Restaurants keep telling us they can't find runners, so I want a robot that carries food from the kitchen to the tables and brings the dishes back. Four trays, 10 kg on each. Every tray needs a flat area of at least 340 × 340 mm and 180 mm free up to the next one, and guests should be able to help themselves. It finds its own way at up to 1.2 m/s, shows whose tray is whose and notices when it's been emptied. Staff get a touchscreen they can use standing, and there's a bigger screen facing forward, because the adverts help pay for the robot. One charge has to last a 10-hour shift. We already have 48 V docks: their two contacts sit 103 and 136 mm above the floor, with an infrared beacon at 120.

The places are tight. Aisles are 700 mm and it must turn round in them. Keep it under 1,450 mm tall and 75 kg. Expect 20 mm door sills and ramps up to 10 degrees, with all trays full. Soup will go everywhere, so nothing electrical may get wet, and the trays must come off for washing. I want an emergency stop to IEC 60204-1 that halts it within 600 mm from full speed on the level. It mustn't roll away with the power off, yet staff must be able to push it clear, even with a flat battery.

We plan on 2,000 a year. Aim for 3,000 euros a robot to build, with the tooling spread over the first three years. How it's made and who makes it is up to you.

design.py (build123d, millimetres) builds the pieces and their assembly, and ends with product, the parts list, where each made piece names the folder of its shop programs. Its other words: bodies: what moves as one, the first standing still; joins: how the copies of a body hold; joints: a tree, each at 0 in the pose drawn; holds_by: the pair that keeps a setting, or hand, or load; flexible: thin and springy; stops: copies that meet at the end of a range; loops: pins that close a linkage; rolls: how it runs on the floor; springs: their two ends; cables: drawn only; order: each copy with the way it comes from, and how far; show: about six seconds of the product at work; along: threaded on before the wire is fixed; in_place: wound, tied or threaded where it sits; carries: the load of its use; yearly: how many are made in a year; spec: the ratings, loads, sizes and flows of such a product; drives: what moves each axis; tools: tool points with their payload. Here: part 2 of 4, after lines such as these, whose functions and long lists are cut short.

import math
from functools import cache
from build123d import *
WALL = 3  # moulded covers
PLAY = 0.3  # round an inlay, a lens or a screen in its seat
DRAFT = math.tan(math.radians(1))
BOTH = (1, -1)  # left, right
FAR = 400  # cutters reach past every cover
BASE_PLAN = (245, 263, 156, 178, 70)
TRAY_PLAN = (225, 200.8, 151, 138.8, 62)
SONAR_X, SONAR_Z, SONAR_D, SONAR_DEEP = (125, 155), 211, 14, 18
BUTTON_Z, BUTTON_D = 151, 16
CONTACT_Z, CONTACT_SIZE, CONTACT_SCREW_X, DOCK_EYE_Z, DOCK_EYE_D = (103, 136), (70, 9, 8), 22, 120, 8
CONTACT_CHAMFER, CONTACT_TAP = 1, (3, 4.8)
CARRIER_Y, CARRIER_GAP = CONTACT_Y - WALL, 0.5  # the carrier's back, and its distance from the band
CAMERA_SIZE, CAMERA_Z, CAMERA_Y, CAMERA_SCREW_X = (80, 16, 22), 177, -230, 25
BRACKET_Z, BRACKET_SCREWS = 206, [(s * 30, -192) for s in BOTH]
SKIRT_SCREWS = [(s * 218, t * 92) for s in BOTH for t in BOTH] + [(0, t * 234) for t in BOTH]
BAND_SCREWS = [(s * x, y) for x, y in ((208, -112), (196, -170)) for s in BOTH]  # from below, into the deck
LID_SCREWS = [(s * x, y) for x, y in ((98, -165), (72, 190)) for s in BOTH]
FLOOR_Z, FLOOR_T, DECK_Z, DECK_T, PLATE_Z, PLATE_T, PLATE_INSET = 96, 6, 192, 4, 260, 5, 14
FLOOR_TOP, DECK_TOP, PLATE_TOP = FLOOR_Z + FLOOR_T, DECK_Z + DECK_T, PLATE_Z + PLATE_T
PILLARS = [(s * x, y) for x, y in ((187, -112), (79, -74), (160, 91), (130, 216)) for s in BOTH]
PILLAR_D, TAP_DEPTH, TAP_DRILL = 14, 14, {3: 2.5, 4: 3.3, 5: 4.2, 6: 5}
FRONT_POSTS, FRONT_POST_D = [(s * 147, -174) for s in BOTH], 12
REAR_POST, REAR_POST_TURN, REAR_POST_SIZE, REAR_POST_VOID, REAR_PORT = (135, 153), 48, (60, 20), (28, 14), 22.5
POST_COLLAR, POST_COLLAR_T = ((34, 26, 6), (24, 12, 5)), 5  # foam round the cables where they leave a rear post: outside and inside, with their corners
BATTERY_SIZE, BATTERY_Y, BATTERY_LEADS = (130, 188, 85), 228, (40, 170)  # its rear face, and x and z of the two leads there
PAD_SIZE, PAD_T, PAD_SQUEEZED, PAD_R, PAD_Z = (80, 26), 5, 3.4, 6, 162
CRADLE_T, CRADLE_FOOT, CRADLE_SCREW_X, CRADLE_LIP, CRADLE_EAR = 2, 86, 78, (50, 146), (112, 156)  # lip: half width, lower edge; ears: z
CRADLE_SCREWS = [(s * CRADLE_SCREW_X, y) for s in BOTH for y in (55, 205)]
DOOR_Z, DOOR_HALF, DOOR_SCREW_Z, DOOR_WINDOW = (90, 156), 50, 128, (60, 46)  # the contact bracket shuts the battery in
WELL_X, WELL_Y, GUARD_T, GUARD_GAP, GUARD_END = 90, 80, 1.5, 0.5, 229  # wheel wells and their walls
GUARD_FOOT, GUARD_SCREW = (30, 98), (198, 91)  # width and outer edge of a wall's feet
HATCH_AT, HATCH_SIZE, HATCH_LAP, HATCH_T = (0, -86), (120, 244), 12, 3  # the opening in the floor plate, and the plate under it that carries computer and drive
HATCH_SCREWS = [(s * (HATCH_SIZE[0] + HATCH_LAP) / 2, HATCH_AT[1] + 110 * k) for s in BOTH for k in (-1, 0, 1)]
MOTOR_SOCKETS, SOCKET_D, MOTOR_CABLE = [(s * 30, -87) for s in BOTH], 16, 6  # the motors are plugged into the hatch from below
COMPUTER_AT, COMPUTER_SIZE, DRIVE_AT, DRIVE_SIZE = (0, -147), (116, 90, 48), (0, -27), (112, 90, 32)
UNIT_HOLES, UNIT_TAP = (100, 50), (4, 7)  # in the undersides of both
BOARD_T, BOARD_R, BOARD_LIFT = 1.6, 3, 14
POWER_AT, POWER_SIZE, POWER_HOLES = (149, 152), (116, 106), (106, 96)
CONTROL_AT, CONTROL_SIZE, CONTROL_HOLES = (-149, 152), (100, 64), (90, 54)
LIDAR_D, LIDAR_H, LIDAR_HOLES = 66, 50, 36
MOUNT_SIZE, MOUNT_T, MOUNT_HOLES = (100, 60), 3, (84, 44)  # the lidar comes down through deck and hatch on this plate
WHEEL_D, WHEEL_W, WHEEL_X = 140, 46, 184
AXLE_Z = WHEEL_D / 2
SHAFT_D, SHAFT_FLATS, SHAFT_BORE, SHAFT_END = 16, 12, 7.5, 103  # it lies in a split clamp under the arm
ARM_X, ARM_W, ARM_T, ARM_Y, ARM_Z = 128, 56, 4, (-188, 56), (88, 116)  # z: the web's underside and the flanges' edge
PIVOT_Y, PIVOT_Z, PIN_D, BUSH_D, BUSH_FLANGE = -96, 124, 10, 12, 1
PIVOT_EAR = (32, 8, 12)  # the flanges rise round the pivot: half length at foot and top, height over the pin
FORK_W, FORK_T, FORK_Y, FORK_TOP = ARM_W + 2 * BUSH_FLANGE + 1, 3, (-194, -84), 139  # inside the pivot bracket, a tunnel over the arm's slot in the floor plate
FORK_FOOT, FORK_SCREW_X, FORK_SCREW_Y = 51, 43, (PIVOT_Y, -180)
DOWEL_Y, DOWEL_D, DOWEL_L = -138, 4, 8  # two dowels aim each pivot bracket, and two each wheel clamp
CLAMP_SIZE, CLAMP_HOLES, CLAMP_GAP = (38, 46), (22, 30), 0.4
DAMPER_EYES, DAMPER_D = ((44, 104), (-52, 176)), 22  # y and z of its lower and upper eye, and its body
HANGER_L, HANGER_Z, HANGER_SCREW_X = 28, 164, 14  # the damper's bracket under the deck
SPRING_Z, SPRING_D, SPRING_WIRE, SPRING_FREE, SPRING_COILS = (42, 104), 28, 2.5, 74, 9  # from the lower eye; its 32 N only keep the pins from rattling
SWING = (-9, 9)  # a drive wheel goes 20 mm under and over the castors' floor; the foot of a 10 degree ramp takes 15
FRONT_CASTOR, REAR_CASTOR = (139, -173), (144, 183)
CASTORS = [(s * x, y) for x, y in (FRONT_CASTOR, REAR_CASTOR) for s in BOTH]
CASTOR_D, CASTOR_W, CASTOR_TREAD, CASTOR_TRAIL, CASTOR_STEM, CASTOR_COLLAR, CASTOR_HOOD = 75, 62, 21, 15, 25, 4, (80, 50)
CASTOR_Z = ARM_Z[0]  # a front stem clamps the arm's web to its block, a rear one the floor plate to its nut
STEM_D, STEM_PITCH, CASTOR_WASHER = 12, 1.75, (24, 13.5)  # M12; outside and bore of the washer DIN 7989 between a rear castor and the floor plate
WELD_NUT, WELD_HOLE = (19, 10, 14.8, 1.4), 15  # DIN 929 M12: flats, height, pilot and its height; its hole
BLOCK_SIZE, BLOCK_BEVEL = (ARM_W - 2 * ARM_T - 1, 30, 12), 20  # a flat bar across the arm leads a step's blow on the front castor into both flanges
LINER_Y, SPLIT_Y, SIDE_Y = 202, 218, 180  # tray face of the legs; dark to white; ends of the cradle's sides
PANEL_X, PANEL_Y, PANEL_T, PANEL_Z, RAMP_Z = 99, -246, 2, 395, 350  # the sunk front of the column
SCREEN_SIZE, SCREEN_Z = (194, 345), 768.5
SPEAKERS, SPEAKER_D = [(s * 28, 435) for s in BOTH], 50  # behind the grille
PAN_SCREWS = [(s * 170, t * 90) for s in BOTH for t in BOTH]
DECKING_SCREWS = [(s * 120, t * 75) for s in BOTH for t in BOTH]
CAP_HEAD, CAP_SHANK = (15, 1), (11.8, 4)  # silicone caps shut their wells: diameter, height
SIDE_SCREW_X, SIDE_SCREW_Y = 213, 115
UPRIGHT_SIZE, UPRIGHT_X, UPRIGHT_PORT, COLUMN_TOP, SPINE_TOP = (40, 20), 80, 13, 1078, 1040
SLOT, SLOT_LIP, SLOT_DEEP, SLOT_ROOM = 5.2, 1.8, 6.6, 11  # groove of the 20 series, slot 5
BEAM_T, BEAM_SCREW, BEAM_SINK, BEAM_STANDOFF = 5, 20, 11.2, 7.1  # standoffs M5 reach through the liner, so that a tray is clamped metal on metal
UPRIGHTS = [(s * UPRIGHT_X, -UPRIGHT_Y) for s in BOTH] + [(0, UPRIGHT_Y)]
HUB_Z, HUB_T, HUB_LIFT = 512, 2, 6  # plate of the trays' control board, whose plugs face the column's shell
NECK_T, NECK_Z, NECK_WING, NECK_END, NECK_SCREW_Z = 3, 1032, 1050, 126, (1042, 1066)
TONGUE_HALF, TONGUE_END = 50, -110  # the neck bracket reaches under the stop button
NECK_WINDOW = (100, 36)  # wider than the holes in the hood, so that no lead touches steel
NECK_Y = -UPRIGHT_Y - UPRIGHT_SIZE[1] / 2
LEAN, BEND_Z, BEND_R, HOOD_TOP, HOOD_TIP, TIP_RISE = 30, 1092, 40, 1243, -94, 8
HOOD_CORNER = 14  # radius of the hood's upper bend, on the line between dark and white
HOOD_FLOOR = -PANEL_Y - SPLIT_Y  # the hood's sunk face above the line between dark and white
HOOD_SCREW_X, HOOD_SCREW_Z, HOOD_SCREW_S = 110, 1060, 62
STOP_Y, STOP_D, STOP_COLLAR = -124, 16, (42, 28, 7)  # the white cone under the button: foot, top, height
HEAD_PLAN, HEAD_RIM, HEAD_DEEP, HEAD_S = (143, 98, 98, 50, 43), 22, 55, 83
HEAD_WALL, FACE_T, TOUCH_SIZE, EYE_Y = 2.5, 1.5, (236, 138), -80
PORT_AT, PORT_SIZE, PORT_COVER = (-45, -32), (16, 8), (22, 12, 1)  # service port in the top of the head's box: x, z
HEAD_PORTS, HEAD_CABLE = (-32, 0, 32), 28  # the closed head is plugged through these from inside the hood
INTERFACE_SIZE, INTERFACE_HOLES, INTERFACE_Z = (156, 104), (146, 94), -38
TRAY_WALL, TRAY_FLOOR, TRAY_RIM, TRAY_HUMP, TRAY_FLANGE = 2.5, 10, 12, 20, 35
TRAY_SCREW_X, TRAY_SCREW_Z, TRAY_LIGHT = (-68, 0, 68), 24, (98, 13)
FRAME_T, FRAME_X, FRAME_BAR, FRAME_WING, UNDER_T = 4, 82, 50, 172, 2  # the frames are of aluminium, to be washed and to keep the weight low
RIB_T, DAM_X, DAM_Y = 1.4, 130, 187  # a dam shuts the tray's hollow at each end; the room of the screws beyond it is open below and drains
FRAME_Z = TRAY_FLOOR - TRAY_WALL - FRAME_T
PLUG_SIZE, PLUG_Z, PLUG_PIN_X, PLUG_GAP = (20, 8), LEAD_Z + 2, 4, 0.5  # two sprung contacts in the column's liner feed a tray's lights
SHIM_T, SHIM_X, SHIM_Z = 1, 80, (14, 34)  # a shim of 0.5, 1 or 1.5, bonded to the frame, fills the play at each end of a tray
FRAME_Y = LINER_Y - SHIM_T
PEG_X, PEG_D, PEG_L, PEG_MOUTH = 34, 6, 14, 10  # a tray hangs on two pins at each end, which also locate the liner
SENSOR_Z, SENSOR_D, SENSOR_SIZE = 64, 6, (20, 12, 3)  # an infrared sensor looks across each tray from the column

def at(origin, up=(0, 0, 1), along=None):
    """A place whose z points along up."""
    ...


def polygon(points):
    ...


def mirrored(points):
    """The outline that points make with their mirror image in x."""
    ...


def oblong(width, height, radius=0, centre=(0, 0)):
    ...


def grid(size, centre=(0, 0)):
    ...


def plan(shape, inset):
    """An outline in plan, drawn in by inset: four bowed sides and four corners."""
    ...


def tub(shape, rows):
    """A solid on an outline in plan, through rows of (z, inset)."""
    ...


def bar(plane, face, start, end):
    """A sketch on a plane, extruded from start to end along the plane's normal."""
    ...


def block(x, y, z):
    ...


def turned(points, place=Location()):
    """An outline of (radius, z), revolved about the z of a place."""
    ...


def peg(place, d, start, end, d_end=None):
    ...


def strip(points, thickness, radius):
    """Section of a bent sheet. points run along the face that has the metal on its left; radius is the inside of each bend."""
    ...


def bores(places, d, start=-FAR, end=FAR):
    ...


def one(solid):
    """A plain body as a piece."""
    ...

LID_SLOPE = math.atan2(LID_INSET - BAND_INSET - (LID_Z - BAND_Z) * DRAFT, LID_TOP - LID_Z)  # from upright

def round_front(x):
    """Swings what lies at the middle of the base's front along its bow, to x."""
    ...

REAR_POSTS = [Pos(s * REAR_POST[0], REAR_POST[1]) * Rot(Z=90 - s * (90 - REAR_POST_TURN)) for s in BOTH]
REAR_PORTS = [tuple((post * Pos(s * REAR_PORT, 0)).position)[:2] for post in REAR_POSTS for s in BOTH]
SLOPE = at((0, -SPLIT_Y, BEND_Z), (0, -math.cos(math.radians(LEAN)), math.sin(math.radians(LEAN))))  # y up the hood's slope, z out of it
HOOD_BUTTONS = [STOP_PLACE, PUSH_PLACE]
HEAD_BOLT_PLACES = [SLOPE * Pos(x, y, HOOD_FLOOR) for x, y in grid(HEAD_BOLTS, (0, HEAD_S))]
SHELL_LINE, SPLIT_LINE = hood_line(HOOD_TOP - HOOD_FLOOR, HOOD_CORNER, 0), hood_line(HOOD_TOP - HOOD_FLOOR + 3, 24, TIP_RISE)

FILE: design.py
# ---------------------------------------------------------------- trays: the underside is z = 0

@cache
def tray_wall(depth):
    """All that lies more than depth inside the tray's edge."""
    return tub(TRAY_PLAN, [(z, depth + z * DRAFT / 2) for z in (-2, TRAY_FLANGE + 8)])


@cache
def tray_body(depth):
    """A tray's outer body, or what lies depth inside it: floor, rim, a hump over each light and a flange at each end."""
    hump = mirrored([(136 - 2 * depth, TRAY_FLOOR - 3 - depth), (92 - depth, TRAY_HUMP - depth, 40)])
    flange = mirrored([(134 - depth, TRAY_FLOOR - 3 - depth), (92 - depth / 2, TRAY_FLANGE - depth, 12)])
    ends = TRAY_PLAN[1] - 10 + depth
    with BuildPart() as body:
        add(bar(Plane.YZ, hump, -FAR, FAR))
        add(tub(TRAY_PLAN, [(TRAY_FLOOR - 6, 32 - 1.3 * depth), (TRAY_HUMP + 1, 17 - 1.3 * depth)]), mode=Mode.SUBTRACT)
        for s in BOTH:
            add(bar(Plane.XZ, flange, -FAR, FAR) & bar(Plane.YZ, polygon([(s * (ends - 1), 0), (s * FAR, 0), (s * FAR, 40), (s * ends, 40)]), -FAR, FAR))
        add(block((-FAR, FAR), (-FAR, FAR), (-depth, TRAY_FLOOR - depth)))
        if not depth:
            add(block((-FAR, FAR), (-FAR, FAR), (TRAY_FLOOR - 1, TRAY_RIM)) - tub(TRAY_PLAN, [(TRAY_FLOOR - 2, 4.6), (TRAY_RIM + 1, 1.6)]))
        add(tray_wall(depth), mode=Mode.INTERSECT)
    return body.part


def tray_light(side, less=0):
    half, high = TRAY_LIGHT
    return bar(Plane.YZ, mirrored([(half - less + 0.2, 0 if less else -1), (half - less - 1, 5, 3), (half - less - 26, high, 50)]), *sorted((side * 205, side * FAR)))


def tray_notches():
    """Openings in the tray's edge for the two lights and for the ears of the frame."""
    ear = mirrored([(FRAME_X + 2, -1), (FRAME_X + 1, TRAY_FLANGE - TRAY_WALL)])
    return [tray_light(s) for s in BOTH] + [bar(Plane.XZ, ear, *sorted((s * (TRAY_PLAN[1] - 5), s * FAR))) for s in BOTH]


TRAY_SCREWS = [at((x, s * (FRAME_Y - FRAME_T), TRAY_SCREW_Z), (0, -s, 0)) for s in (-1, 1) for x in TRAY_SCREW_X]


@cache
def tray_blank():
    with BuildPart() as tray:
        add(tray_body(0))
        add(tray_body(TRAY_WALL), mode=Mode.SUBTRACT)
        add([notch - tray_wall(TRAY_WALL + 1) for notch in tray_notches()], mode=Mode.SUBTRACT)
    return tray.part


def make_tray_top():
    with BuildPart() as tray:
        add(tray_blank())
        add(bores(TRAY_SCREWS, 11, 1, 10), mode=Mode.SUBTRACT)
    return tray.part


def make_tray_lens():
    return one((tray_light(1, PLAY) & tray_wall(0)) - tray_wall(TRAY_WALL))


def make_tray_light_strip():
    return one((block((205, FAR), (-84, 84), (UNDER_T + 0.5, 10.5)) & tray_wall(TRAY_WALL)) - tray_wall(TRAY_WALL + 1.5))


def make_tray_underside():
    """Its edge and its dams are sealed to top, lenses and frame all round"""
    outline, ceiling = plan(TRAY_PLAN, TRAY_WALL + PLAY), TRAY_FLOOR - TRAY_WALL
    rooms, dams = [[oblong(2 * (DAM_X + grow), 2 * (20 + grow), 2 + grow, (0, s * (DAM_Y + 20))) for s in BOTH] for grow in (0, RIB_T)]
    with BuildPart() as under:
        with BuildSketch():
            add(outline)
            add(rooms, mode=Mode.SUBTRACT)
        extrude(amount=UNDER_T)
        with BuildSketch(Plane.XY.offset(UNDER_T)):
            add(dams)
            add(rooms, mode=Mode.SUBTRACT)
            add(outline, mode=Mode.INTERSECT)
        extrude(amount=ceiling - UNDER_T, taper=1)
        for half, z, end in ((FRAME_X + PLAY, FRAME_Z, -FAR), (2 * PLUG_PIN_X, UNDER_T, 0)):  # the frame passes both dams, the lead the front one
            add(bar(Plane.XZ, mirrored([(half, z), (half + 2 * PLAY, ceiling + 1)]), end, FAR), mode=Mode.SUBTRACT)
        with BuildSketch(Plane.XY.offset(UNDER_T)):  # ribs that are welded to the top
            with GridLocations(2 * (FRAME_WING + 12), 0, 2, 1):
                Rectangle(RIB_T, 150)
            with GridLocations(270, 290, 2, 2):
                Rectangle(70, RIB_T)
            with GridLocations(260, 0, 2, 1):
                Rectangle(70, RIB_T)
        extrude(amount=TRAY_FLOOR - TRAY_WALL - UNDER_T, taper=1)
        with BuildSketch(Plane.XY.offset(UNDER_T)):  # ribs under the frame's rails
            with GridLocations(2 * FRAME_X - FRAME_BAR, 0, 2, 1):
                Rectangle(RIB_T, 150)
        extrude(amount=FRAME_Z - UNDER_T, taper=1)
    return under.part


# ---------------------------------------------------------------- chassis and frame

def plate(outline, thickness, holes, windows=()):
    """A flat piece. holes: (places, diameter)."""
    with BuildPart() as piece:
        with BuildSketch():
            add(outline)
            for window in windows:
                add(window, mode=Mode.SUBTRACT)
            for places, d in holes:
                with Locations(*places):
                    Circle(d / 2, mode=Mode.SUBTRACT)
        extrude(amount=thickness)
    return piece.part


FORK_HOLES, FORK_PINS = [(s * FORK_SCREW_X, y) for s in BOTH for y in FORK_SCREW_Y], [(s * FORK_SCREW_X, DOWEL_Y) for s in BOTH]
HANGER_Y = DAMPER_EYES[1][0]
HANGER_HOLES = [(s * HANGER_SCREW_X, HANGER_Y) for s in BOTH]
CLAMP_PINS = [(0, s * CLAMP_HOLES[1] / 2) for s in BOTH]
FORK_SCREWS, DOWELS, HANGER_SCREWS, CLAMP_SCREWS, CLAMP_DOWELS = [[(s * ARM_X + x, y) for s in BOTH for x, y in points] for points in (FORK_HOLES, FORK_PINS, HANGER_HOLES, grid(CLAMP_HOLES), CLAMP_PINS)]
GUARD_SCREWS = [(s * GUARD_SCREW[0], t * GUARD_SCREW[1]) for s in BOTH for t in BOTH]
UNIT_SCREWS = grid(UNIT_HOLES, COMPUTER_AT) + grid(UNIT_HOLES, DRIVE_AT)
BOARD_POSTS = grid(POWER_HOLES, POWER_AT) + grid(CONTROL_HOLES, CONTROL_AT)
FOOT_SCREWS = [(x + s * UPRIGHT_PORT, y) for x, y in UPRIGHTS for s in BOTH]
SIDE_SCREWS = [(s * SIDE_SCREW_X, t * SIDE_SCREW_Y) for s in BOTH for t in BOTH]
FLOOR_TAPS = [(SKIRT_SCREWS + CRADLE_SCREWS + GUARD_SCREWS + HATCH_SCREWS, 4), (FORK_SCREWS, 5)]
DECK_TAPS = [(BAND_SCREWS + LID_SCREWS + grid(MOUNT_HOLES), 4)]
PLATE_TAPS = [(PAN_SCREWS + DECKING_SCREWS + SIDE_SCREWS, 4)]
STANDOFF_HOLE, CLINCH_NUTS = 4.2, {4: (5.4, 7.9, 2), 6: (8.7, 11, 4)}  # clinch standoffs M3; clinch nuts: hole, body, height


def post_voids():
    return [post * oblong(*REAR_POST_VOID, 5) for post in REAR_POSTS]


def make_floor_plate():
    """It shuts the electronics off from the floor: the wheel wells are notches in its edge, with walls round them."""
    wells = [oblong(2 * (BASE_PLAN[0] - WELL_X), 2 * WELL_Y, 3, (s * BASE_PLAN[0], 0)) for s in BOTH]
    slots = [oblong(FORK_W, -FORK_LIP_Y, 3, (s * ARM_X, FORK_LIP_Y / 2)) for s in BOTH]
    holes = [(PILLARS, 6.6), (DOWELS, DOWEL_D), (CASTORS[2:], WELD_HOLE), (BOARD_POSTS, STANDOFF_HOLE), (BAND_SCREWS, 12)]  # the last let a driver through
    return plate(plan(BASE_PLAN, 12), FLOOR_T, holes + FLOOR_TAPS, [*wells, *slots, oblong(*HATCH_SIZE, 8, HATCH_AT), oblong(2 * DOOR_HALF, 30, 4, (0, BASE_PLAN[1] - 5))])


def make_hatch():
    outline = oblong(*[size + 2 * HATCH_LAP for size in HATCH_SIZE], HATCH_LAP, HATCH_AT)
    return plate(outline, HATCH_T, [(HATCH_SCREWS + UNIT_SCREWS, 4.5), (MOTOR_SOCKETS, SOCKET_D + PLAY)])


def make_deck():
    """It is closed over the electronics, but for the cameras' and the sonars' notches in its front edge."""
    holes = [(PILLARS + FRONT_POSTS + REAR_PORTS, 6.6), (HANGER_SCREWS, 5.5), ([(0, 0)], LIDAR_D + 4)]
    notches = [oblong(150, 100, 8, (0, -226))] + [round_front(s * sum(SONAR_X) / 2) * oblong(62, 60, 6, (0, -240)) for s in BOTH]
    return plate(plan(BASE_PLAN, 22), DECK_T, holes + DECK_TAPS, notches + post_voids())


def make_lidar_plate():
    return plate(oblong(*MOUNT_SIZE, 5), MOUNT_T, [(grid(MOUNT_HOLES) + grid((LIDAR_HOLES, LIDAR_HOLES)), 4.5), ([(0, 0)], 20)])


def make_body_plate():
    holes = [(FRONT_POSTS + REAR_PORTS + FOOT_SCREWS, 6.6)]
    return plate(plan(BASE_PLAN, PLATE_INSET), PLATE_T, holes + PLATE_TAPS, post_voids() + [oblong(130, 200, 30)])


def make_post_collar():
    outside, inside = POST_COLLAR
    return plate(oblong(*outside), POST_COLLAR_T, [], [oblong(*inside)])


def post(d, length):
    """A round post, tapped M6 at both ends."""
    with BuildPart() as piece:
        Cylinder(d / 2, length, align=(Align.CENTER, Align.CENTER, Align.MIN))
        chamfer(piece.edges().filter_by(GeomType.CIRCLE), 0.5)
        add([tapped(end, 6, TAP_DEPTH) for end in (Pos(Z=length), Rot(X=180))], mode=Mode.SUBTRACT)
    return piece.part


def tapped(place, d, depth):
    """A blind tapped hole with the drill's run-out and point."""
    core = TAP_DRILL[d] / 2
    return turned([(0, 1), (d / 2, 1), (d / 2, -depth), (core, -depth), (core, -depth - d / 2), (0, -depth - d / 2 - 0.6 * core)], place)


def make_pillar():
    return post(PILLAR_D, DECK_Z - FLOOR_TOP)


def make_front_post():
    return post(FRONT_POST_D, PLATE_Z - DECK_TOP)


def rear_post_section():
    with BuildSketch() as section:
        RectangleRounded(*REAR_POST_SIZE, 6)
        RectangleRounded(*REAR_POST_VOID, 5, mode=Mode.SUBTRACT)  # the trunk cables rise here
        with GridLocations(2 * REAR_PORT, 0, 2, 1):
            Circle(2.5, mode=Mode.SUBTRACT)
    return section.sketch


def make_rear_post():
    length = PLATE_Z - DECK_TOP
    with BuildPart() as piece:
        extrude(rear_post_section(), amount=length)
        add([peg(Pos(s * REAR_PORT, 0, z), 6, 0, TAP_DEPTH) for s in BOTH for z in (0, length - TAP_DEPTH)], mode=Mode.SUBTRACT)
    return piece.part


def upright_section():
    face = UPRIGHT_SIZE[1] / 2
    groove = mirrored([(SLOT / 2, face + 1), (SLOT / 2, face - SLOT_LIP), (SLOT_ROOM / 2, face - SLOT_LIP, 0.4), (SLOT_ROOM / 2, face - 3.8, 0.4), (3, face - SLOT_DEEP, 0.4)])
    with BuildSketch() as section:
        RectangleRounded(*UPRIGHT_SIZE, 1.5)
        add([groove, Rot(Z=180) * groove], mode=Mode.SUBTRACT)
        with GridLocations(2 * UPRIGHT_PORT, 0, 2, 1):
            Circle(2.5, mode=Mode.SUBTRACT)
        with GridLocations(2 * UPRIGHT_PORT - 0.6, 13.6, 2, 2):
            RectangleRounded(10.6, 3.1, 1, mode=Mode.SUBTRACT)
    return section.sketch


def upright(length):
    with BuildPart() as piece:
        extrude(upright_section(), amount=length)
        add(bores([(s * UPRIGHT_PORT, 0) for s in BOTH], 6, 0, TAP_DEPTH), mode=Mode.SUBTRACT)
    return piece.part


def make_column_upright():
    return upright(COLUMN_TOP - PLATE_TOP)


def make_spine_upright():
    return upright(SPINE_TOP - PLATE_TOP)


BEAM_POSTS, BEAM_PEGS = [(x, 0) for x in TRAY_SCREW_X], [(s * PEG_X, 0) for s in BOTH]
COLUMN_BEAM_SCREWS, SPINE_BEAM_SCREWS = [(s * UPRIGHT_X, BEAM_SCREW) for s in BOTH], [(0, s * BEAM_SCREW) for s in BOTH]


def beam(outline, screws):
    """A cross beam that a tray is screwed to; the liner lies on its top face. The frame's jig sets its height."""
    with BuildPart() as piece:
        add(plate(outline, BEAM_T, [(BEAM_POSTS, BEAM_STANDOFF), (BEAM_PEGS, PEG_D)]))
        with Locations(*[(x, y, BEAM_T) for x, y in screws]):
            CounterSinkHole(2.75, BEAM_SINK / 2, BEAM_T, 90)
    return piece.part


def make_column_beam():
    return beam(oblong(2 * UPRIGHT_X + 28, BEAM_SCREW + 24, 3, (0, BEAM_SCREW / 2)), COLUMN_BEAM_SCREWS)


def make_spine_beam():
    return beam(mirrored([(20, -BEAM_SCREW - 12, 3), (UPRIGHT_X, -12, 3), (UPRIGHT_X, 12, 3), (20, BEAM_SCREW + 12, 3)]), SPINE_BEAM_SCREWS)


def make_board_plate():
    return plate(oblong(2 * UPRIGHT_X + 24, CONTROL_SIZE[1] + 6, 3), HUB_T, [([(s * UPRIGHT_X, 0) for s in BOTH], 5.5), (grid(CONTROL_HOLES), STANDOFF_HOLE)])


NECK_FACE = SLOPE * Pos(Z=HOOD_FLOOR - WALL)  # the neck bracket bears on the hood's inside
NECK_KNEE = NECK_FACE.position.Z + (NECK_Y - NECK_T - NECK_FACE.position.Y) / math.tan(math.radians(LEAN))
NECK_TURN = math.radians(90 - LEAN) / 2  # one flat cuts across the hood's upper bend
NECK_CHORD = 2 * (HOOD_CORNER + HOOD_FLOOR - WALL) * math.sin(NECK_TURN)
NECK_CREST = (SHELL_LINE[2][0] + HOOD_CORNER * math.tan(NECK_TURN), HOOD_TOP - WALL)
NECK_LINE = [(TONGUE_END, NECK_CREST[1]), NECK_CREST, (NECK_CREST[0] - NECK_CHORD * math.cos(NECK_TURN), NECK_CREST[1] - NECK_CHORD * math.sin(NECK_TURN)),
             (NECK_Y - NECK_T, NECK_KNEE), (NECK_Y - NECK_T, NECK_Z)]
NECK_HALF = (HOOD_SCREW_X + 8, UPRIGHT_X + 16)  # over the wings, and at the foot
NECK_SCREWS = [at((s * UPRIGHT_X, NECK_Y - NECK_T, z), (0, -1, 0)) for z in NECK_SCREW_Z for s in BOTH]
NECK_TAPS = [at((s * HOOD_SCREW_X, NECK_Y - NECK_T, HOOD_SCREW_Z), (0, -1, 0)) for s in BOTH] + [NECK_FACE * Pos(s * HOOD_SCREW_X, HOOD_SCREW_S) for s in BOTH]


def make_neck_bracket():
    wide, narrow = NECK_HALF
    with BuildPart() as bracket:
        add(bar(Plane.YZ, strip(NECK_LINE, NECK_T, NECK_T), -wide, wide))
        add([block(sorted((s * narrow, s * FAR)), (-FAR, 0), (0, NECK_WING)) for s in BOTH], mode=Mode.SUBTRACT)
        add([NECK_FACE * block(sorted((s * TONGUE_HALF, s * FAR)), (NECK_END, FAR), (-FAR, 1)) for s in BOTH], mode=Mode.SUBTRACT)
        add(bores(NECK_SCREWS, 5.5, -5, 1) + bores(NECK_TAPS, 3, -5, 1) + bores(HEAD_BOLT_PLACES, 4.5, -8, 1), mode=Mode.SUBTRACT)
        add([NECK_FACE * bar(Plane.XY, oblong(*NECK_WINDOW, 8, (0, HEAD_S)), -5, 1), *bores(HOOD_BUTTONS, STOP_D + 1, -8, 1)], mode=Mode.SUBTRACT)
    return bracket.part


EAR_Z = TRAY_FLANGE - TRAY_WALL - 1
FRAME_LINE = [(-FRAME_Y, EAR_Z), (-FRAME_Y, FRAME_Z), (FRAME_Y, FRAME_Z), (FRAME_Y, EAR_Z)]
FRAME_WINDOWS = [oblong(2 * (FRAME_X - FRAME_BAR), length, 8, (0, y)) for length, y in ((60, -145), (160, 0), (60, 145))]
FRAME_WINGS = [t * 97.5 for t in BOTH]
PEG_SLOT_Y, PEG_FIT = FRAME_Y - 2 * FRAME_T - 2, (PEG_D + PLAY) / 2  # the slots run through the ears' bends
PEG_SLOT = [(PEG_MOUTH / 2, FRAME_Z + 2 * FRAME_T + 1), (PEG_FIT, TRAY_SCREW_Z - 5), (PEG_FIT, TRAY_SCREW_Z + PEG_D / 2, PEG_FIT)]  # half width, z


def peg_slots():
    return [Pos(X=s * PEG_X) * mirrored([(PEG_MOUTH / 2, 0), *PEG_SLOT]) for s in BOTH]


def make_tray_frame():
    with BuildPart() as frame:
        add(bar(Plane.YZ, strip(FRAME_LINE, FRAME_T, FRAME_T), -FRAME_X, FRAME_X))
        with BuildSketch(Plane.XY.offset(FRAME_Z)):
            with Locations(*[(0, y) for y in FRAME_WINGS]):
                RectangleRounded(2 * FRAME_WING, FRAME_BAR, 5)
        extrude(amount=FRAME_T)
        add([bar(Plane.XY, window, 0, TRAY_FLOOR) for window in FRAME_WINDOWS] + bores(TRAY_SCREWS, 5.5, -5, 1), mode=Mode.SUBTRACT)
        add([bar(Plane.XZ, slot, *sorted((t * PEG_SLOT_Y, t * FAR))) for slot in peg_slots() for t in BOTH], mode=Mode.SUBTRACT)
        add(block((-PLUG_SIZE[0] / 2, PLUG_SIZE[0] / 2), (-FAR, -DAM_Y), (0, PEG_SLOT[0][1])), mode=Mode.SUBTRACT)  # for the plug
    return frame.part


def make_tray_shim():
    return plate(oblong(2 * SHIM_X, SHIM_Z[1] - SHIM_Z[0], 2, (0, sum(SHIM_Z) / 2)), SHIM_T, [([(x, TRAY_SCREW_Z) for x in TRAY_SCREW_X], 5.5)], peg_slots())


CRADLE_X, CRADLE_TOP, LIP_Y = BATTERY_SIZE[0] / 2 + 1, FLOOR_TOP + BATTERY_SIZE[2] + 0.5, BATTERY_Y - BATTERY_SIZE[1] - PAD_SQUEEZED  # inside
CRADLE_Y = (LIP_Y + CRADLE_T, BATTERY_Y - 2 * CRADLE_T)  # between the bends of lip and ears
CRADLE_LINE = [(-CRADLE_FOOT, FLOOR_TOP), (-CRADLE_X, FLOOR_TOP), (-CRADLE_X, CRADLE_TOP), (CRADLE_X, CRADLE_TOP), (CRADLE_X, FLOOR_TOP), (CRADLE_FOOT, FLOOR_TOP)]
CRADLE_LIP_LINE = [(LIP_Y, CRADLE_LIP[1]), (LIP_Y, CRADLE_TOP), (BATTERY_Y / 2, CRADLE_TOP)]
CRADLE_EAR_LINE = [(CRADLE_FOOT, BATTERY_Y), (CRADLE_X, BATTERY_Y), (CRADLE_X, BATTERY_Y / 2)]
DOOR_Y = CARRIER_Y - CRADLE_T
DOOR_LINE = [(-CRADLE_FOOT, BATTERY_Y), (-DOOR_HALF, BATTERY_Y), (-DOOR_HALF, DOOR_Y), (DOOR_HALF, DOOR_Y), (DOOR_HALF, BATTERY_Y), (CRADLE_FOOT, BATTERY_Y)]
DOOR_TAB, DOOR_FOOT = DOOR_HALF - 2 * CRADLE_T, FLOOR_TOP + 0.5  # only its middle hangs into the floor plate's notch
DOOR_SCREWS = [at((s * CRADLE_SCREW_X, BATTERY_Y, DOOR_SCREW_Z), (0, 1, 0)) for s in BOTH]


def make_battery_cradle():
    """A tunnel over the battery, with a lip in front and two ears behind."""
    ear = bar(Plane.XY, strip(CRADLE_EAR_LINE, CRADLE_T, CRADLE_T), *CRADLE_EAR)
    with BuildPart() as cradle:
        add(bar(Plane.XZ, strip(CRADLE_LINE, CRADLE_T, CRADLE_T), -CRADLE_Y[1], -CRADLE_Y[0]))
        add([bar(Plane.YZ, strip(CRADLE_LIP_LINE, CRADLE_T, CRADLE_T), -CRADLE_LIP[0], CRADLE_LIP[0]), ear, ear.mirror(Plane.YZ)])
        add(bores(CRADLE_SCREWS, 5) + bores(DOOR_SCREWS, CLINCH_NUTS[4][0], -3, 1), mode=Mode.SUBTRACT)
    return cradle.part


def make_contact_bracket():
    """It presses the battery onto its pad, and takes the dock's push into the chassis."""
    with BuildPart() as bracket:
        add(bar(Plane.XY, strip(DOOR_LINE, CRADLE_T, CRADLE_T), *DOOR_Z))
        add([block(sorted((s * DOOR_TAB, s * FAR)), (0, FAR), (0, DOOR_FOOT)) for s in BOTH], mode=Mode.SUBTRACT)
        add([bar(Plane.XZ, oblong(*DOOR_WINDOW, 4, (0, sum(CONTACT_Z) / 2)), -FAR, 0), *bores(DOOR_SCREWS, 5, -1, 3)], mode=Mode.SUBTRACT)
    return bracket.part


def make_battery_pad():
    return plate(oblong(*PAD_SIZE, PAD_R), PAD_T, [])


GUARD_X, GUARD_Y, GUARD_TOP = WELL_X - 1, WELL_Y + 2, DECK_Z - GUARD_GAP  # the faces toward the wheel
GUARD_LINE = [(GUARD_END, -GUARD_Y), (GUARD_X, -GUARD_Y), (GUARD_X, GUARD_Y), (GUARD_END, GUARD_Y)]
GUARD_FOOT_LINE = [(GUARD_Y, GUARD_TOP), (GUARD_Y, FLOOR_TOP), (GUARD_FOOT[1], FLOOR_TOP)]
GUARD_RELIEF = (2, 3 * GUARD_T)  # beside each foot: width, height
GUARD_NOTCH = (ARM_X - FORK_W / 2, ARM_X + FORK_W / 2)


def make_left_wheel_wall():
    """It stands round a wheel well from floor plate to deck, and keeps the tyre's spray out of the base; the arm passes a notch in its front."""
    x, half = GUARD_SCREW[0], GUARD_FOOT[0] / 2
    foot = bar(Plane.YZ, strip(GUARD_FOOT_LINE, GUARD_T, GUARD_T), x - half, x + half)
    with BuildPart() as wall:
        add(bar(Plane.XY, strip(GUARD_LINE, GUARD_T, GUARD_T), FLOOR_TOP, GUARD_TOP))
        add(block((x - half - GUARD_RELIEF[0], x + half + GUARD_RELIEF[0]), (-FAR, FAR), (0, FLOOR_TOP + GUARD_RELIEF[1])), mode=Mode.SUBTRACT)
        add([foot, foot.mirror(Plane.XZ)])
        add([*bores(GUARD_SCREWS[:2], 5), block(GUARD_NOTCH, (-FAR, 0), (0, FORK_TOP))], mode=Mode.SUBTRACT)
    return wall.part


def make_right_wheel_wall():
    with BuildPart() as wall:
        add(make_left_wheel_wall())
        mirror(about=Plane.XZ, mode=Mode.REPLACE)
    return wall.part


CAMERA_TILT, CAMERA_KNEE, CAMERA_HALF = 45, 183, 38
CAMERAS = [at((0, CAMERA_Y, CAMERA_Z - 1), (0, -1, 0)), Pos(0, CAMERA_Y, CAMERA_KNEE) * Rot(X=90 - CAMERA_TILT) * Pos(0, 14)]  # their backs
CAMERA_SCREWS = [camera * Pos(s * CAMERA_SCREW_X, 0, -CRADLE_T) * Rot(X=180) for camera in CAMERAS for s in BOTH]
CAMERA_LINE = [(BRACKET_SCREWS[0][1] + 8, BRACKET_Z), (CAMERA_Y + (BRACKET_Z - CAMERA_KNEE) * math.tan(math.radians(CAMERA_TILT)), BRACKET_Z), (CAMERA_Y, CAMERA_KNEE), (CAMERA_Y, CAMERA_Z - 10)]


def make_camera_bracket():
    with BuildPart() as bracket:
        add(bar(Plane.YZ, strip(CAMERA_LINE, CRADLE_T, CRADLE_T), -CAMERA_HALF, CAMERA_HALF))
        add(bores(CAMERA_SCREWS, 3.4, -3, 1) + bores(BRACKET_SCREWS, 3.4), mode=Mode.SUBTRACT)
    return bracket.part


def make_charging_contact():
    with BuildPart() as contact:
        with BuildSketch():
            SlotOverall(*CONTACT_SIZE[:2])
        extrude(amount=CONTACT_SIZE[2])
        chamfer(contact.edges().group_by(Axis.Z)[-1], CONTACT_CHAMFER)
        add([tapped(Pos(s * CONTACT_SCREW_X, 0) * Rot(X=180), *CONTACT_TAP) for s in (-1, 0, 1)], mode=Mode.SUBTRACT)
    return contact.part

# ---------------------------------------------------------------- suspension, with x = 0 in the arm's middle

PIVOT = at((0, PIVOT_Y, PIVOT_Z), (1, 0, 0))
ARM_EDGE = [(ARM_Y[0], ARM_Z[1], 6), (PIVOT_Y - PIVOT_EAR[0], ARM_Z[1], 10), *[(PIVOT_Y - s * PIVOT_EAR[1], PIVOT_Z + PIVOT_EAR[2], 10) for s in BOTH],
            (PIVOT_Y + PIVOT_EAR[0], ARM_Z[1], 10), (ARM_Y[1], ARM_Z[1], 6)]
CASTOR_HOLES = [(s * (FRONT_CASTOR[0] - ARM_X), FRONT_CASTOR[1]) for s in BOTH]  # one arm serves both sides: its block is tapped through the outer hole
CLAMP_H = ARM_Z[0] - AXLE_Z - CLAMP_GAP / 2
CLAMP_GROOVE, CLAMP_CHAMFER = (SHAFT_D + 0.1, (SHAFT_FLATS - CLAMP_GAP) / 2), 1
DOWEL_FIT, DOWEL_DEEP = DOWEL_D + 0.1, DOWEL_L - ARM_T + 1
FORK_LINE = [(-FORK_FOOT, FLOOR_TOP), (-FORK_W / 2, FLOOR_TOP), (-FORK_W / 2, FORK_TOP), (FORK_W / 2, FORK_TOP), (FORK_W / 2, FLOOR_TOP), (FORK_FOOT, FLOOR_TOP)]
FORK_LIP_Y, FORK_LIP = FORK_Y[0] - FORK_T, FORK_W / 2 - FORK_T - 0.5  # a lip shuts the tunnel's front: its inside, and its half width
FORK_LIP_LINE = [(FORK_LIP_Y, FLOOR_TOP + GUARD_GAP), (FORK_LIP_Y, FORK_TOP), (PIVOT_Y, FORK_TOP)]
HANGER_SPAN = (HANGER_Y - HANGER_L / 2, HANGER_Y + HANGER_L / 2)
LOWER_EYE, UPPER_EYE = [at((0, y, z), (1, 0, 0)) for y, z in DAMPER_EYES]
PIVOT_GRIP, DAMPER_GRIP, PIN_HEAD, CLIP_GROOVE = FORK_W + 2 * FORK_T + 0.6, ARM_W + 0.6, (16, 3), (8, 1.1)  # circlip DIN 6799 8, which is pulled off sideways


def channel_line(edge, web):
    """Outside of a channel as wide as the arm, from the z of its flanges' edge and of its web."""
    half = math.copysign(ARM_W / 2, web - edge)
    return [(half, edge), (half, web), (-half, web), (-half, edge)]


def channel(edge, web, start, end):
    return bar(Plane.XZ, strip(channel_line(edge, web), ARM_T, ARM_T), -end, -start)


def make_suspension_arm():
    with BuildPart() as arm:
        add(channel(FORK_TOP, ARM_Z[0], *ARM_Y))
        add(bar(Plane.YZ, polygon([(ARM_Y[0], 0), *ARM_EDGE, (ARM_Y[1], 0)]), -FAR, FAR), mode=Mode.INTERSECT)
        add(bores([PIVOT], BUSH_D) + bores([LOWER_EYE], PIN_D), mode=Mode.SUBTRACT)
        add(bores(grid(CLAMP_HOLES), CLINCH_NUTS[6][0]) + bores(CLAMP_PINS, DOWEL_D) + bores(CASTOR_HOLES, WELD_HOLE), mode=Mode.SUBTRACT)
    return arm.part


def make_castor_block():
    """Its slanted ends clear the arm's bends; z = 0 lies on the web."""
    length, width, high = BLOCK_SIZE
    with BuildPart() as piece:
        with BuildSketch(Plane.XZ):
            add(mirrored([(length / 2 - high * math.tan(math.radians(BLOCK_BEVEL)), 0), (length / 2, high)]))
        extrude(amount=width / 2, both=True)
        with Locations((CASTOR_HOLES[0][0], 0, high)):
            Hole(STEM_D / 2)
    return piece.part


def make_pivot_bracket():
    with BuildPart() as bracket:
        add(bar(Plane.XZ, strip(FORK_LINE, FORK_T, FORK_T), -FORK_Y[1], -FORK_Y[0]))
        add(bar(Plane.YZ, strip(FORK_LIP_LINE, FORK_T, FORK_T), -FORK_LIP, FORK_LIP))
        add(bores([PIVOT], PIN_D) + bores(FORK_HOLES, 5.5) + bores(FORK_PINS, DOWEL_FIT), mode=Mode.SUBTRACT)
    return bracket.part


def make_damper_bracket():
    with BuildPart() as bracket:
        add(channel(HANGER_Z, DECK_Z, *HANGER_SPAN))
        add(bores([UPPER_EYE], PIN_D) + bores(HANGER_HOLES, 5), mode=Mode.SUBTRACT)
    return bracket.part


def make_wheel_clamp():
    """One of two like halves; z = 0 is its back. The groove takes a flat of the motor's shaft."""
    with BuildPart() as clamp:
        Box(*CLAMP_SIZE, CLAMP_H, align=(Align.CENTER, Align.CENTER, Align.MIN))
        chamfer(clamp.edges().filter_by(Axis.Z), CLAMP_CHAMFER)
        with Locations((0, 0, CLAMP_H)):
            Box(CLAMP_SIZE[0], *CLAMP_GROOVE, align=(Align.CENTER, Align.CENTER, Align.MAX), mode=Mode.SUBTRACT)
        add(bores(grid(CLAMP_HOLES), 6.6) + bores(CLAMP_PINS, DOWEL_FIT, 0, DOWEL_DEEP), mode=Mode.SUBTRACT)
    return clamp.part


PIN_FIT, PIN_TIP, PIN_END = PIN_D - 0.05, 0.8, CLIP_GROOVE[1] + 3


def pin(grip):
    r, groove, length = PIN_FIT / 2, CLIP_GROOVE[0] / 2, grip + PIN_END
    return one(turned([(0, -PIN_HEAD[1]), (PIN_HEAD[0] / 2, -PIN_HEAD[1]), (PIN_HEAD[0] / 2, 0), (r, 0), (r, grip), (groove, grip), (groove, grip + CLIP_GROOVE[1]),
                       (r, grip + CLIP_GROOVE[1]), (r, length - PIN_TIP), (r - PIN_TIP, length), (0, length)]))


def make_pivot_pin():
    return pin(PIVOT_GRIP)


def make_damper_pin():
    return pin(DAMPER_GRIP)


def ring(outer, inner, start, end):
    return one(turned([(inner / 2, start), (outer / 2, start), (outer / 2, end), (inner / 2, end)]))


def make_spring():  # its coils are drawn as a tube
    return ring(SPRING_D, SPRING_D - 2 * SPRING_WIRE, 0, SPRING_Z[1] - SPRING_Z[0])


# ---------------------------------------------------------------- bought units

DAMPER_L = math.dist(*DAMPER_EYES)


def damper_stroke(angle):
    """How far the damper is pushed in when its arm has swung so many degrees."""
    pivot, lower, upper = [Vector(*point) for point in ((PIVOT_Y, PIVOT_Z), *DAMPER_EYES)]
    return round(DAMPER_L - ((lower - pivot).rotate(Axis.Z, angle) + pivot - upper).length, 2)


# Spring damper: z runs from its lower eye to its upper. Its piston ends the suspension's travel both ways; oil, valves and buffers are not drawn
STROKE = [damper_stroke(angle) for angle in SWING]
DAMPER_TOP, PISTON_Z, PISTON_D, DAMPER_ROD, SEAT_D, SEAT_T = 74, (50, 56), 16, 8, 36, 4
DAMPER_THREAD = (12, SPRING_Z[0] + 10)
BODY_EYE, ROD_EYE = [at((0, 0, z), (1, 0, 0)) for z in (0, DAMPER_L)]


def make_damper_body():
    r, low, high = DAMPER_D / 2, PISTON_Z[0] - STROKE[1], PISTON_Z[1] - STROKE[0]
    with BuildPart() as body:
        add(turned([(0, 0), (5, 0), (5, DAMPER_THREAD[0] - 3), (r, DAMPER_THREAD[0]), (r, DAMPER_TOP), (DAMPER_ROD / 2 + 0.03, DAMPER_TOP), (DAMPER_ROD / 2 + 0.03, high),
                    (PISTON_D / 2 + 0.05, high), (PISTON_D / 2 + 0.05, low), (0, low)]))
        add(peg(BODY_EYE, 16, -7, 7))
        add(bores([BODY_EYE], PIN_D), mode=Mode.SUBTRACT)
    return body.part


def make_damper_rod():
    r, seat, spigot, half = DAMPER_ROD / 2, SPRING_Z[1], SPRING_D / 2 - SPRING_WIRE - 0.5, ARM_W / 2 - ARM_T - PLAY
    with BuildPart() as rod:
        add(turned([(0, PISTON_Z[0]), (PISTON_D / 2, PISTON_Z[0]), (PISTON_D / 2, PISTON_Z[1]), (r, PISTON_Z[1]), (r, seat - 3), (spigot, seat - 3), (spigot, seat), (SEAT_D / 2, seat), (SEAT_D / 2, seat + 3),
                    (6, seat + SEAT_T), (6, DAMPER_L), (0, DAMPER_L)]))
        add([peg(ROD_EYE, 20, -8, 8), peg(ROD_EYE, 14, -half, half)])
        add(bores([ROD_EYE], PIN_D), mode=Mode.SUBTRACT)
    return rod.part


def make_spring_seat():
    """A ring nut, which sets the spring's preload."""
    with BuildPart() as seat:
        add(ring(SEAT_D, DAMPER_D, -SEAT_T, 0))
        with PolarLocations(SEAT_D / 2, 4):
            Box(3, 4, 3 * SEAT_T, mode=Mode.SUBTRACT)
    return seat.part


# Hub motor: z is its axis and points outward
HUB_D, HUB_W, MAGNET_D, STATOR_D, STATOR_W, POLES, TEETH = 120, 44, 106, 105, 24, 20, 18
HUB_BEARING = (17, 35, 8, 13)  # bore, outside, width, distance of its inner face from the middle
BRAKE_D, BRAKE_Z, CAP_D = 82, (25, 45), 88  # springs press the brake onto a disc that turns with the hub; its coil frees it
CAP_END = BRAKE_Z[1] + 3
RELEASE_R, RELEASE_D, RELEASE_KEY, RELEASE_LUG, RELEASE_TURN = 25, 8, 4, (8, 3, 1), 90  # without current a cam frees it: a hexagon key reaches that through the skirt's side hole


def make_motor_shaft():
    bore, _, width, seat = HUB_BEARING
    start, shoulder, r = SHAFT_END - WHEEL_X, ARM_X + CLAMP_SIZE[0] / 2 - WHEEL_X, (SHAFT_D - 0.04) / 2
    with BuildPart() as shaft:
        add(turned([(SHAFT_BORE / 2, start), (r - 1, start), (r, start + 1), (r, -seat - width), (bore / 2, -seat - width), (bore / 2, -seat), (11, -seat), (11, seat),
                    (bore / 2, seat), (bore / 2, BRAKE_Z[1]), (0, BRAKE_Z[1]), (0, -8), (SHAFT_BORE / 2, -8)]))
        add([block((-20, 20), sorted((s * SHAFT_FLATS / 2, s * 20)), (start, shoulder)) for s in BOTH], mode=Mode.SUBTRACT)
    return shaft.part


def make_motor_brake():  # it is keyed to the shaft
    with BuildPart() as brake:
        add(ring(BRAKE_D, HUB_BEARING[0], *BRAKE_Z))
        add(ring(BRAKE_D - 14, 40, BRAKE_Z[0] + 4, BRAKE_Z[1]), mode=Mode.SUBTRACT)
    return brake.part


def make_motor_brake_disc():
    return ring(BRAKE_D - 2, 44, HUB_W / 2, BRAKE_Z[0] - 0.2)


def make_motor_cap():
    """It stands still on the shaft's end, and a pocket in its face ends the cam's quarter turn. Its lip seal on the hub is not drawn"""
    r, (length, width, high) = CAP_D / 2, RELEASE_LUG
    near, far, foot, spigot = -width / 2 - 0.02, length + 1, HUB_W / 2 + PLAY, HUB_BEARING[0] / 2
    with BuildPart() as cap:
        add(turned([(r - 2, foot), (r, foot), (r, CAP_END, 3), (0, CAP_END), (0, BRAKE_Z[1]), (spigot, BRAKE_Z[1]), (spigot, CAP_END - 2), (r - 2, CAP_END - 2)]))
        add(Pos(X=RELEASE_R) * bar(Plane.XY, polygon([(near, near), (far, near), (far, far, length), (near, far)]), CAP_END - high - 0.1, CAP_END), mode=Mode.SUBTRACT)
        add(bores([(RELEASE_R, 0)], RELEASE_D + 0.1), mode=Mode.SUBTRACT)
    return cap.part


def make_motor_release():  # its lobe and its detent are not drawn
    r = RELEASE_D / 2
    with BuildPart() as cam:
        add(turned([(0, BRAKE_Z[0] + 4), (r + 0.8, BRAKE_Z[0] + 4), (r + 0.8, CAP_END - 2.1), (r, CAP_END - 2.1), (r, CAP_END), (0, CAP_END)]))
        with Locations((0, 0, CAP_END)):
            Box(*RELEASE_LUG, align=(Align.MIN, Align.CENTER, Align.MAX))
    return keyed(cam.part, CAP_END, RELEASE_KEY)


SOCKET_BODY, SOCKET_THREAD, PLUG_RING, PLUG_ELBOW = (22, 16), 14, (21, 7), (30, 30)  # diameter and height; length; diameter and start; depth and reach of the cable's outlet


def make_motor_socket():  # z = 0 is the hatch's top; contacts and key are not drawn
    r, high = SOCKET_BODY[0] / 2, SOCKET_BODY[1]
    return one(turned([(0, -SOCKET_THREAD), (SOCKET_D / 2, -SOCKET_THREAD), (SOCKET_D / 2, 0), (r, 0), (r, 3), (r - 2, 3), (r - 2, high), (0, high)]))


def make_motor_plug():  # an elbow, drawn in one with its coupling ring
    (d, start), (depth, reach) = PLUG_RING, PLUG_ELBOW
    with BuildPart() as elbow:
        add(turned([(0, -SOCKET_THREAD), (SOCKET_D / 2, -SOCKET_THREAD), (SOCKET_D / 2, -start), (d / 2, -start), (d / 2, -start - 12), (9, -start - 12), (9, -depth - 9, 2), (0, -depth - 9)]))
        add(peg(at((0, 0, -depth), (0, 1, 0)), 13, 0, reach, 10))
    return elbow.part


def make_motor_stator():
    with BuildPart() as stator:
        with BuildSketch():
            Circle(STATOR_D / 2)
            with PolarLocations(STATOR_D / 2 - 8, TEETH):
                Rectangle(18, 3, mode=Mode.SUBTRACT)
            Circle(11, mode=Mode.SUBTRACT)
        extrude(amount=STATOR_W / 2, both=True)
        add([peg(Pos(Z=s * 8), 64, -5, 5) for s in BOTH], mode=Mode.SUBTRACT)
    return stator.part


def make_motor_encoder():
    return ring(56, 22, -7, -3)


def make_motor_magnets():
    with BuildPart() as magnets:
        with BuildSketch():
            Circle(MAGNET_D / 2 + 3)
            Circle(MAGNET_D / 2, mode=Mode.SUBTRACT)
            with PolarLocations(MAGNET_D / 2, POLES):
                Rectangle(4, 1.5, mode=Mode.SUBTRACT)
        extrude(amount=STATOR_W / 2, both=True)
    return magnets.part


def make_motor_hub():
    _, outside, width, seat = HUB_BEARING
    inner, half = MAGNET_D / 2 + 3, HUB_W / 2
    return one(turned([(inner, -half), (HUB_D / 2, -half), (HUB_D / 2, half), (21, half), (20, half + 2), (10, half + 2), (10, seat + width + 0.5), (outside / 2, seat + width + 0.5), (outside / 2, seat),
                       (22, seat), (26, half - 4), (inner, half - 4)]))


def make_motor_cover():
    _, outside, width, seat = HUB_BEARING
    inner, half = MAGNET_D / 2 + 3, HUB_W / 2
    return one(turned([(inner, -half), (inner, 4 - half), (26, 4 - half), (22, -seat), (outside / 2, -seat), (outside / 2, -seat - width - 0.3), (SHAFT_D / 2 + 1, -seat - width - 0.3), (SHAFT_D / 2 + 1, -half - 1), (22, -half - 1), (24, -half)]))


def make_motor_bearing():
    bore, outside, width, _ = HUB_BEARING
    return ring(outside, bore + 0.1, 0, width)


def make_motor_tyre():
    return one(turned([(HUB_D / 2, -WHEEL_W / 2), (WHEEL_D / 2, -WHEEL_W / 2, 6), (WHEEL_D / 2, WHEEL_W / 2, 6), (HUB_D / 2, WHEEL_W / 2)]))


# Twin-wheel castor: z = 0 is the collar's top, the wheels trail toward +y. Its steel axle is drawn in one with the hood, and each ball bearing with its wheel
CASTOR_AXLE = at((0, CASTOR_TRAIL, CASTOR_D / 2 - CASTOR_Z), (1, 0, 0))


def make_castor_stem():
    r = STEM_D / 2
    with BuildPart() as stem:
        add(turned([(0, -38), (r, -38), (r, CASTOR_STEM - 1), (r - 1, CASTOR_STEM), (0, CASTOR_STEM)]))
        with BuildSketch():
            RegularPolygon(12, 6, major_radius=False)
        extrude(amount=-CASTOR_COLLAR)
    return stem.part


def make_castor_hood():
    gap = CASTOR_W - 2 * CASTOR_TREAD
    with BuildPart() as hood:
        add(peg(CASTOR_AXLE, CASTOR_HOOD[0], -CASTOR_HOOD[1] / 2, CASTOR_HOOD[1] / 2))
        add(CASTOR_AXLE * Rot(Z=-20) * block((-60, 60), (-60, 4), (-40, 40)), mode=Mode.SUBTRACT)
        add([peg(Pos(Z=-CASTOR_COLLAR), gap + 4, -0.1, -38), peg(CASTOR_AXLE, 46, -gap / 2, gap / 2)])
        add([peg(CASTOR_AXLE, CASTOR_D + 1.4, s * gap / 2, s * CASTOR_W) for s in BOTH], mode=Mode.SUBTRACT)
        add(peg(CASTOR_AXLE, 8, 4 - CASTOR_W / 2, CASTOR_W / 2 - 4))
        add(peg(Location(), STEM_D + 0.2, -38.2, 0), mode=Mode.SUBTRACT)
    return hood.part


def make_castor_wheel():
    near, far, r = CASTOR_W / 2 - CASTOR_TREAD + 0.2, CASTOR_W / 2, CASTOR_D / 2
    return one(turned([(4.1, near), (r, near, 3), (r, far, 3), (28, far), (27, far - 1.5), (10, far - 1.5), (9, far), (0, far), (0, far - 3.8), (4.1, far - 3.8)]))


def make_battery():
    with BuildPart() as battery:
        Box(*BATTERY_SIZE, align=(Align.CENTER, Align.MAX, Align.MIN))
        fillet(battery.edges(), 3)
        add([peg(at((s * BATTERY_LEADS[0], 0, BATTERY_LEADS[1] - FLOOR_TOP), (0, 1, 0)), 12, 0, 4) for s in BOTH])  # glands of the power lead and the data lead
    return battery.part


SOCKET_Z, TOP_SOCKET, COMPUTER_PLUG = 16, (18, 10, 14), (40, 35)  # the computer's data sockets are on its front; its supply and bus, like all the drive's, on its top
DRIVE_PLUGS = {"left": (34, -9), "right": (-34, -9), "power": (36, 33), "logic": (12, 33), "bus out": (-12, 33), "bus in": (-36, 33)}


def boxed_unit(size, sockets):
    """A unit in a finned case, whose underside passes heat to the hatch. sockets: (middle, size)."""
    with BuildPart() as unit:
        Box(*size, align=(Align.CENTER, Align.CENTER, Align.MIN))
        with Locations((0, 0, size[2])):
            with GridLocations(8, 0, int(size[0] / 8) - 1, 1):
                Box(5, size[1], 12, mode=Mode.SUBTRACT)
        add(bores(grid(UNIT_HOLES), UNIT_TAP[0], 0, UNIT_TAP[1]), mode=Mode.SUBTRACT)
        for middle, socket in sockets:
            with Locations(middle):
                Box(*socket)
    return unit.part


def make_computer():
    front = [((x, -COMPUTER_SIZE[1] / 2, SOCKET_Z), (14, 6, 10)) for x in (-40, -20, 0, 20, 40)]
    return boxed_unit(COMPUTER_SIZE, front + [((s * COMPUTER_PLUG[0], COMPUTER_PLUG[1], COMPUTER_SIZE[2]), TOP_SOCKET) for s in BOTH])


def make_servo_drive():
    return boxed_unit(DRIVE_SIZE, [((x, y, DRIVE_SIZE[2]), TOP_SOCKET) for x, y in DRIVE_PLUGS.values()])


def make_lidar():
    with BuildPart() as lidar:
        add(turned([(0, 0), (LIDAR_D / 2, 0), (LIDAR_D / 2, 31), (LIDAR_D / 2 - 5, 32), (LIDAR_D / 2, LIDAR_H - 3), (LIDAR_D / 2, LIDAR_H, 1), (0, LIDAR_H)]))
        add(bores(grid((LIDAR_HOLES, LIDAR_HOLES)), 4, 0, 8), mode=Mode.SUBTRACT)
    return lidar.part


def make_depth_camera():
    with BuildPart() as camera:
        with BuildSketch():
            RectangleRounded(CAMERA_SIZE[0], CAMERA_SIZE[1] - 2, 4)
        extrude(amount=CAMERA_SIZE[2])
        add(bores([(x, 0) for x in (-25, 0, 25)], 7, CAMERA_SIZE[2] - 0.6, FAR) + bores([(s * CAMERA_SCREW_X, 0) for s in BOTH], 3, 0, 6), mode=Mode.SUBTRACT)
    return camera.part


def make_sonar():
    r = SONAR_D / 2  # bedded in silicone
    with BuildPart() as sonar:
        add(turned([(0, -SONAR_DEEP), (r, -SONAR_DEEP), (r, r), (r - 1.2, r), (r - 1.2, -r), (0, -r)]))
        split(bisect_by=Plane((0, 0, 0), z_dir=(0, math.sin(LID_SLOPE), math.cos(LID_SLOPE))), keep=Keep.BOTTOM)
    return sonar.part


def make_dock_receiver():
    return one(turned([(0, -2), (DOCK_EYE_D / 2, -2), (DOCK_EYE_D / 2, 8, 2), (0, 8)]))


def make_push_button():
    return one(turned([(0, -24), (BUTTON_D / 2 - 1, -24), (BUTTON_D / 2 - 1, -12), (BUTTON_D / 2, -12), (BUTTON_D / 2, 0), (BUTTON_D / 2 + 1.5, 0), (BUTTON_D / 2 + 0.5, 1.5), (6, 1.5), (6, 0.8), (5.4, 0.8), (5.4, 1.5), (0, 1.5)]))


def make_panel_nut():
    return nut(BUTTON_D, 19, 2.5)


STOP_THREAD = 17


def make_stop_body():
    with BuildPart() as body:
        add(turned([(0, -STOP_THREAD), (STOP_D / 2, -STOP_THREAD), (STOP_D / 2, 0), (13.5, 0), (13.5, 8, 1), (6.2, 8), (6.2, -2), (0, -2)]))
        with Locations((0, 0, -STOP_THREAD - 4)):  # contact block, with tabs
            Box(11, 11, 8)
        with Locations((0, 0, -STOP_THREAD - 10)):
            with GridLocations(6, 7, 2, 2):
                Box(2.8, 0.5, 4)
    return body.part


def make_stop_head():
    return one(turned([(0, 2), (6.1, 2), (6.1, 12), (13.7, 12), (13.7, 5), (15, 5), (16, 21, 5), (0, 21)]))


def make_advertising_screen():
    with BuildPart() as screen:
        with BuildSketch():  # cover lens
            RectangleRounded(*SCREEN_SIZE, 1)
        extrude(amount=WALL + PANEL_T)
        with BuildSketch():  # panel
            Rectangle(SCREEN_SIZE[0] + 10, SCREEN_SIZE[1] + 16)
        extrude(amount=-6)
        with Locations((0, 120, -9)):  # its converter and socket
            Box(70, 60, 6)
    return screen.part


def make_touchscreen():
    with BuildPart() as screen:
        with BuildSketch():
            RectangleRounded(*TOUCH_SIZE, 2)
        extrude(amount=HEAD_WALL)  # its glass lies sunk behind the face plate
        with BuildSketch():
            RectangleRounded(TOUCH_SIZE[0] + 6, TOUCH_SIZE[1] + 6, 14)
        extrude(amount=-4)
    return screen.part


def make_face_camera():
    with BuildPart() as camera:
        Box(30, 8, 3, align=(Align.CENTER, Align.CENTER, Align.MAX))
        add(turned([(0, 0), (3, 0), (3, FACE_T + HEAD_WALL - 0.6), (0, FACE_T + HEAD_WALL - 0.3)]))
    return camera.part


def make_interface_board():
    with BuildPart() as board:
        add(plate(oblong(*INTERFACE_SIZE, 3), BOARD_T, [(grid(INTERFACE_HOLES), 3.2)]))
        with Locations((0, 0, BOARD_T + 5)):  # processor under its heat sink, sockets
            Box(40, 40, 10)
            with GridLocations(30, INTERFACE_SIZE[1] - 12, 4, 2):
                Box(18, 8, 10)
        with Locations(*[(x, t * 5, -5) for x in HEAD_PORTS for t in BOTH]):  # the body's leads are plugged into its back
            Box(14, 7, 10)
    return board.part


def make_aerial():
    return plate(oblong(60, 10, 1), 0.4, [])


def make_speaker():
    r = SPEAKER_D / 2
    return one(turned([(r - 4, 0), (r, 0), (r, -2.5), (13, -9), (13, -16), (0, -16), (0, -4), (6, -6)]))


def make_load_sensor():
    with BuildPart() as sensor:
        Box(*SENSOR_SIZE, align=(Align.CENTER, Align.CENTER, Align.MAX))
        Cylinder(SENSOR_D / 2, WALL, align=(Align.CENTER, Align.CENTER, Align.MIN))  # its dark window lies flush in the liner
    return sensor.part


def make_tray_socket():
    """z = 0 is the liner's back."""
    with BuildPart() as socket:
        with BuildSketch():
            RectangleRounded(PLUG_SIZE[0] + 6, PLUG_SIZE[1] + 4, 3)
        extrude(amount=-2)
        with BuildSketch():
            RectangleRounded(PLUG_SIZE[0] - PLAY, PLUG_SIZE[1] - PLAY, 3)
        extrude(amount=WALL)
        add([peg(Pos(s * PLUG_PIN_X, 0, WALL), 3, 0, PLUG_GAP, 1.5) for s in BOTH])  # its plungers, pressed in
    return socket.part


def make_tray_plug():
    half = PLUG_SIZE[0] / 2 - PLAY
    with BuildPart() as pads:
        add(block((-half, half), (PLUG_GAP - LINER_Y, -DAM_Y), (0, TRAY_FLOOR - TRAY_WALL)))
        chamfer(pads.edges().filter_by(Axis.X).group_by(Axis.Z)[0].sort_by(Axis.Y)[0], 2)  # leads the plungers in
    return pads.part


def make_floor_cap():
    (head, high), (shank, deep) = CAP_HEAD, CAP_SHANK
    return one(turned([(0, -deep), (shank / 2 - 0.5, -deep), (shank / 2, 1 - deep), (shank / 2, 0), (head / 2, 0), (head / 2 - high, high), (0, high)]))


def make_port_cover():
    with BuildPart() as cover:
        with BuildSketch():
            RectangleRounded(*PORT_COVER[:2], 2)
        extrude(amount=PORT_COVER[2])
        with BuildSketch():
            RectangleRounded(PORT_SIZE[0] + 0.2, PORT_SIZE[1] + 0.2, 2)
        extrude(amount=-HEAD_WALL)
    return cover.part


def board(size, holes, *more):
    return plate(oblong(*size, BOARD_R), BOARD_T, [(grid(holes), 3.2), *more])


def make_power_board():
    (x, y), (back, half, d) = POWER_PLUGS["drive"], DRIVE_PEGS
    return board(POWER_SIZE, POWER_HOLES, ([(x - back, y + s * half) for s in BOTH], d))


def make_control_board():
    return board(CONTROL_SIZE, CONTROL_HOLES)


# ---------------------------------------------------------------- standard parts

BUTTON_HEADS = {3: (5.7, 1.65, 2), 4: (7.6, 2.2, 2.5), 5: (9.5, 2.75, 3), 6: (10.5, 3.3, 4)}  # ISO 7380: diameter, height, key
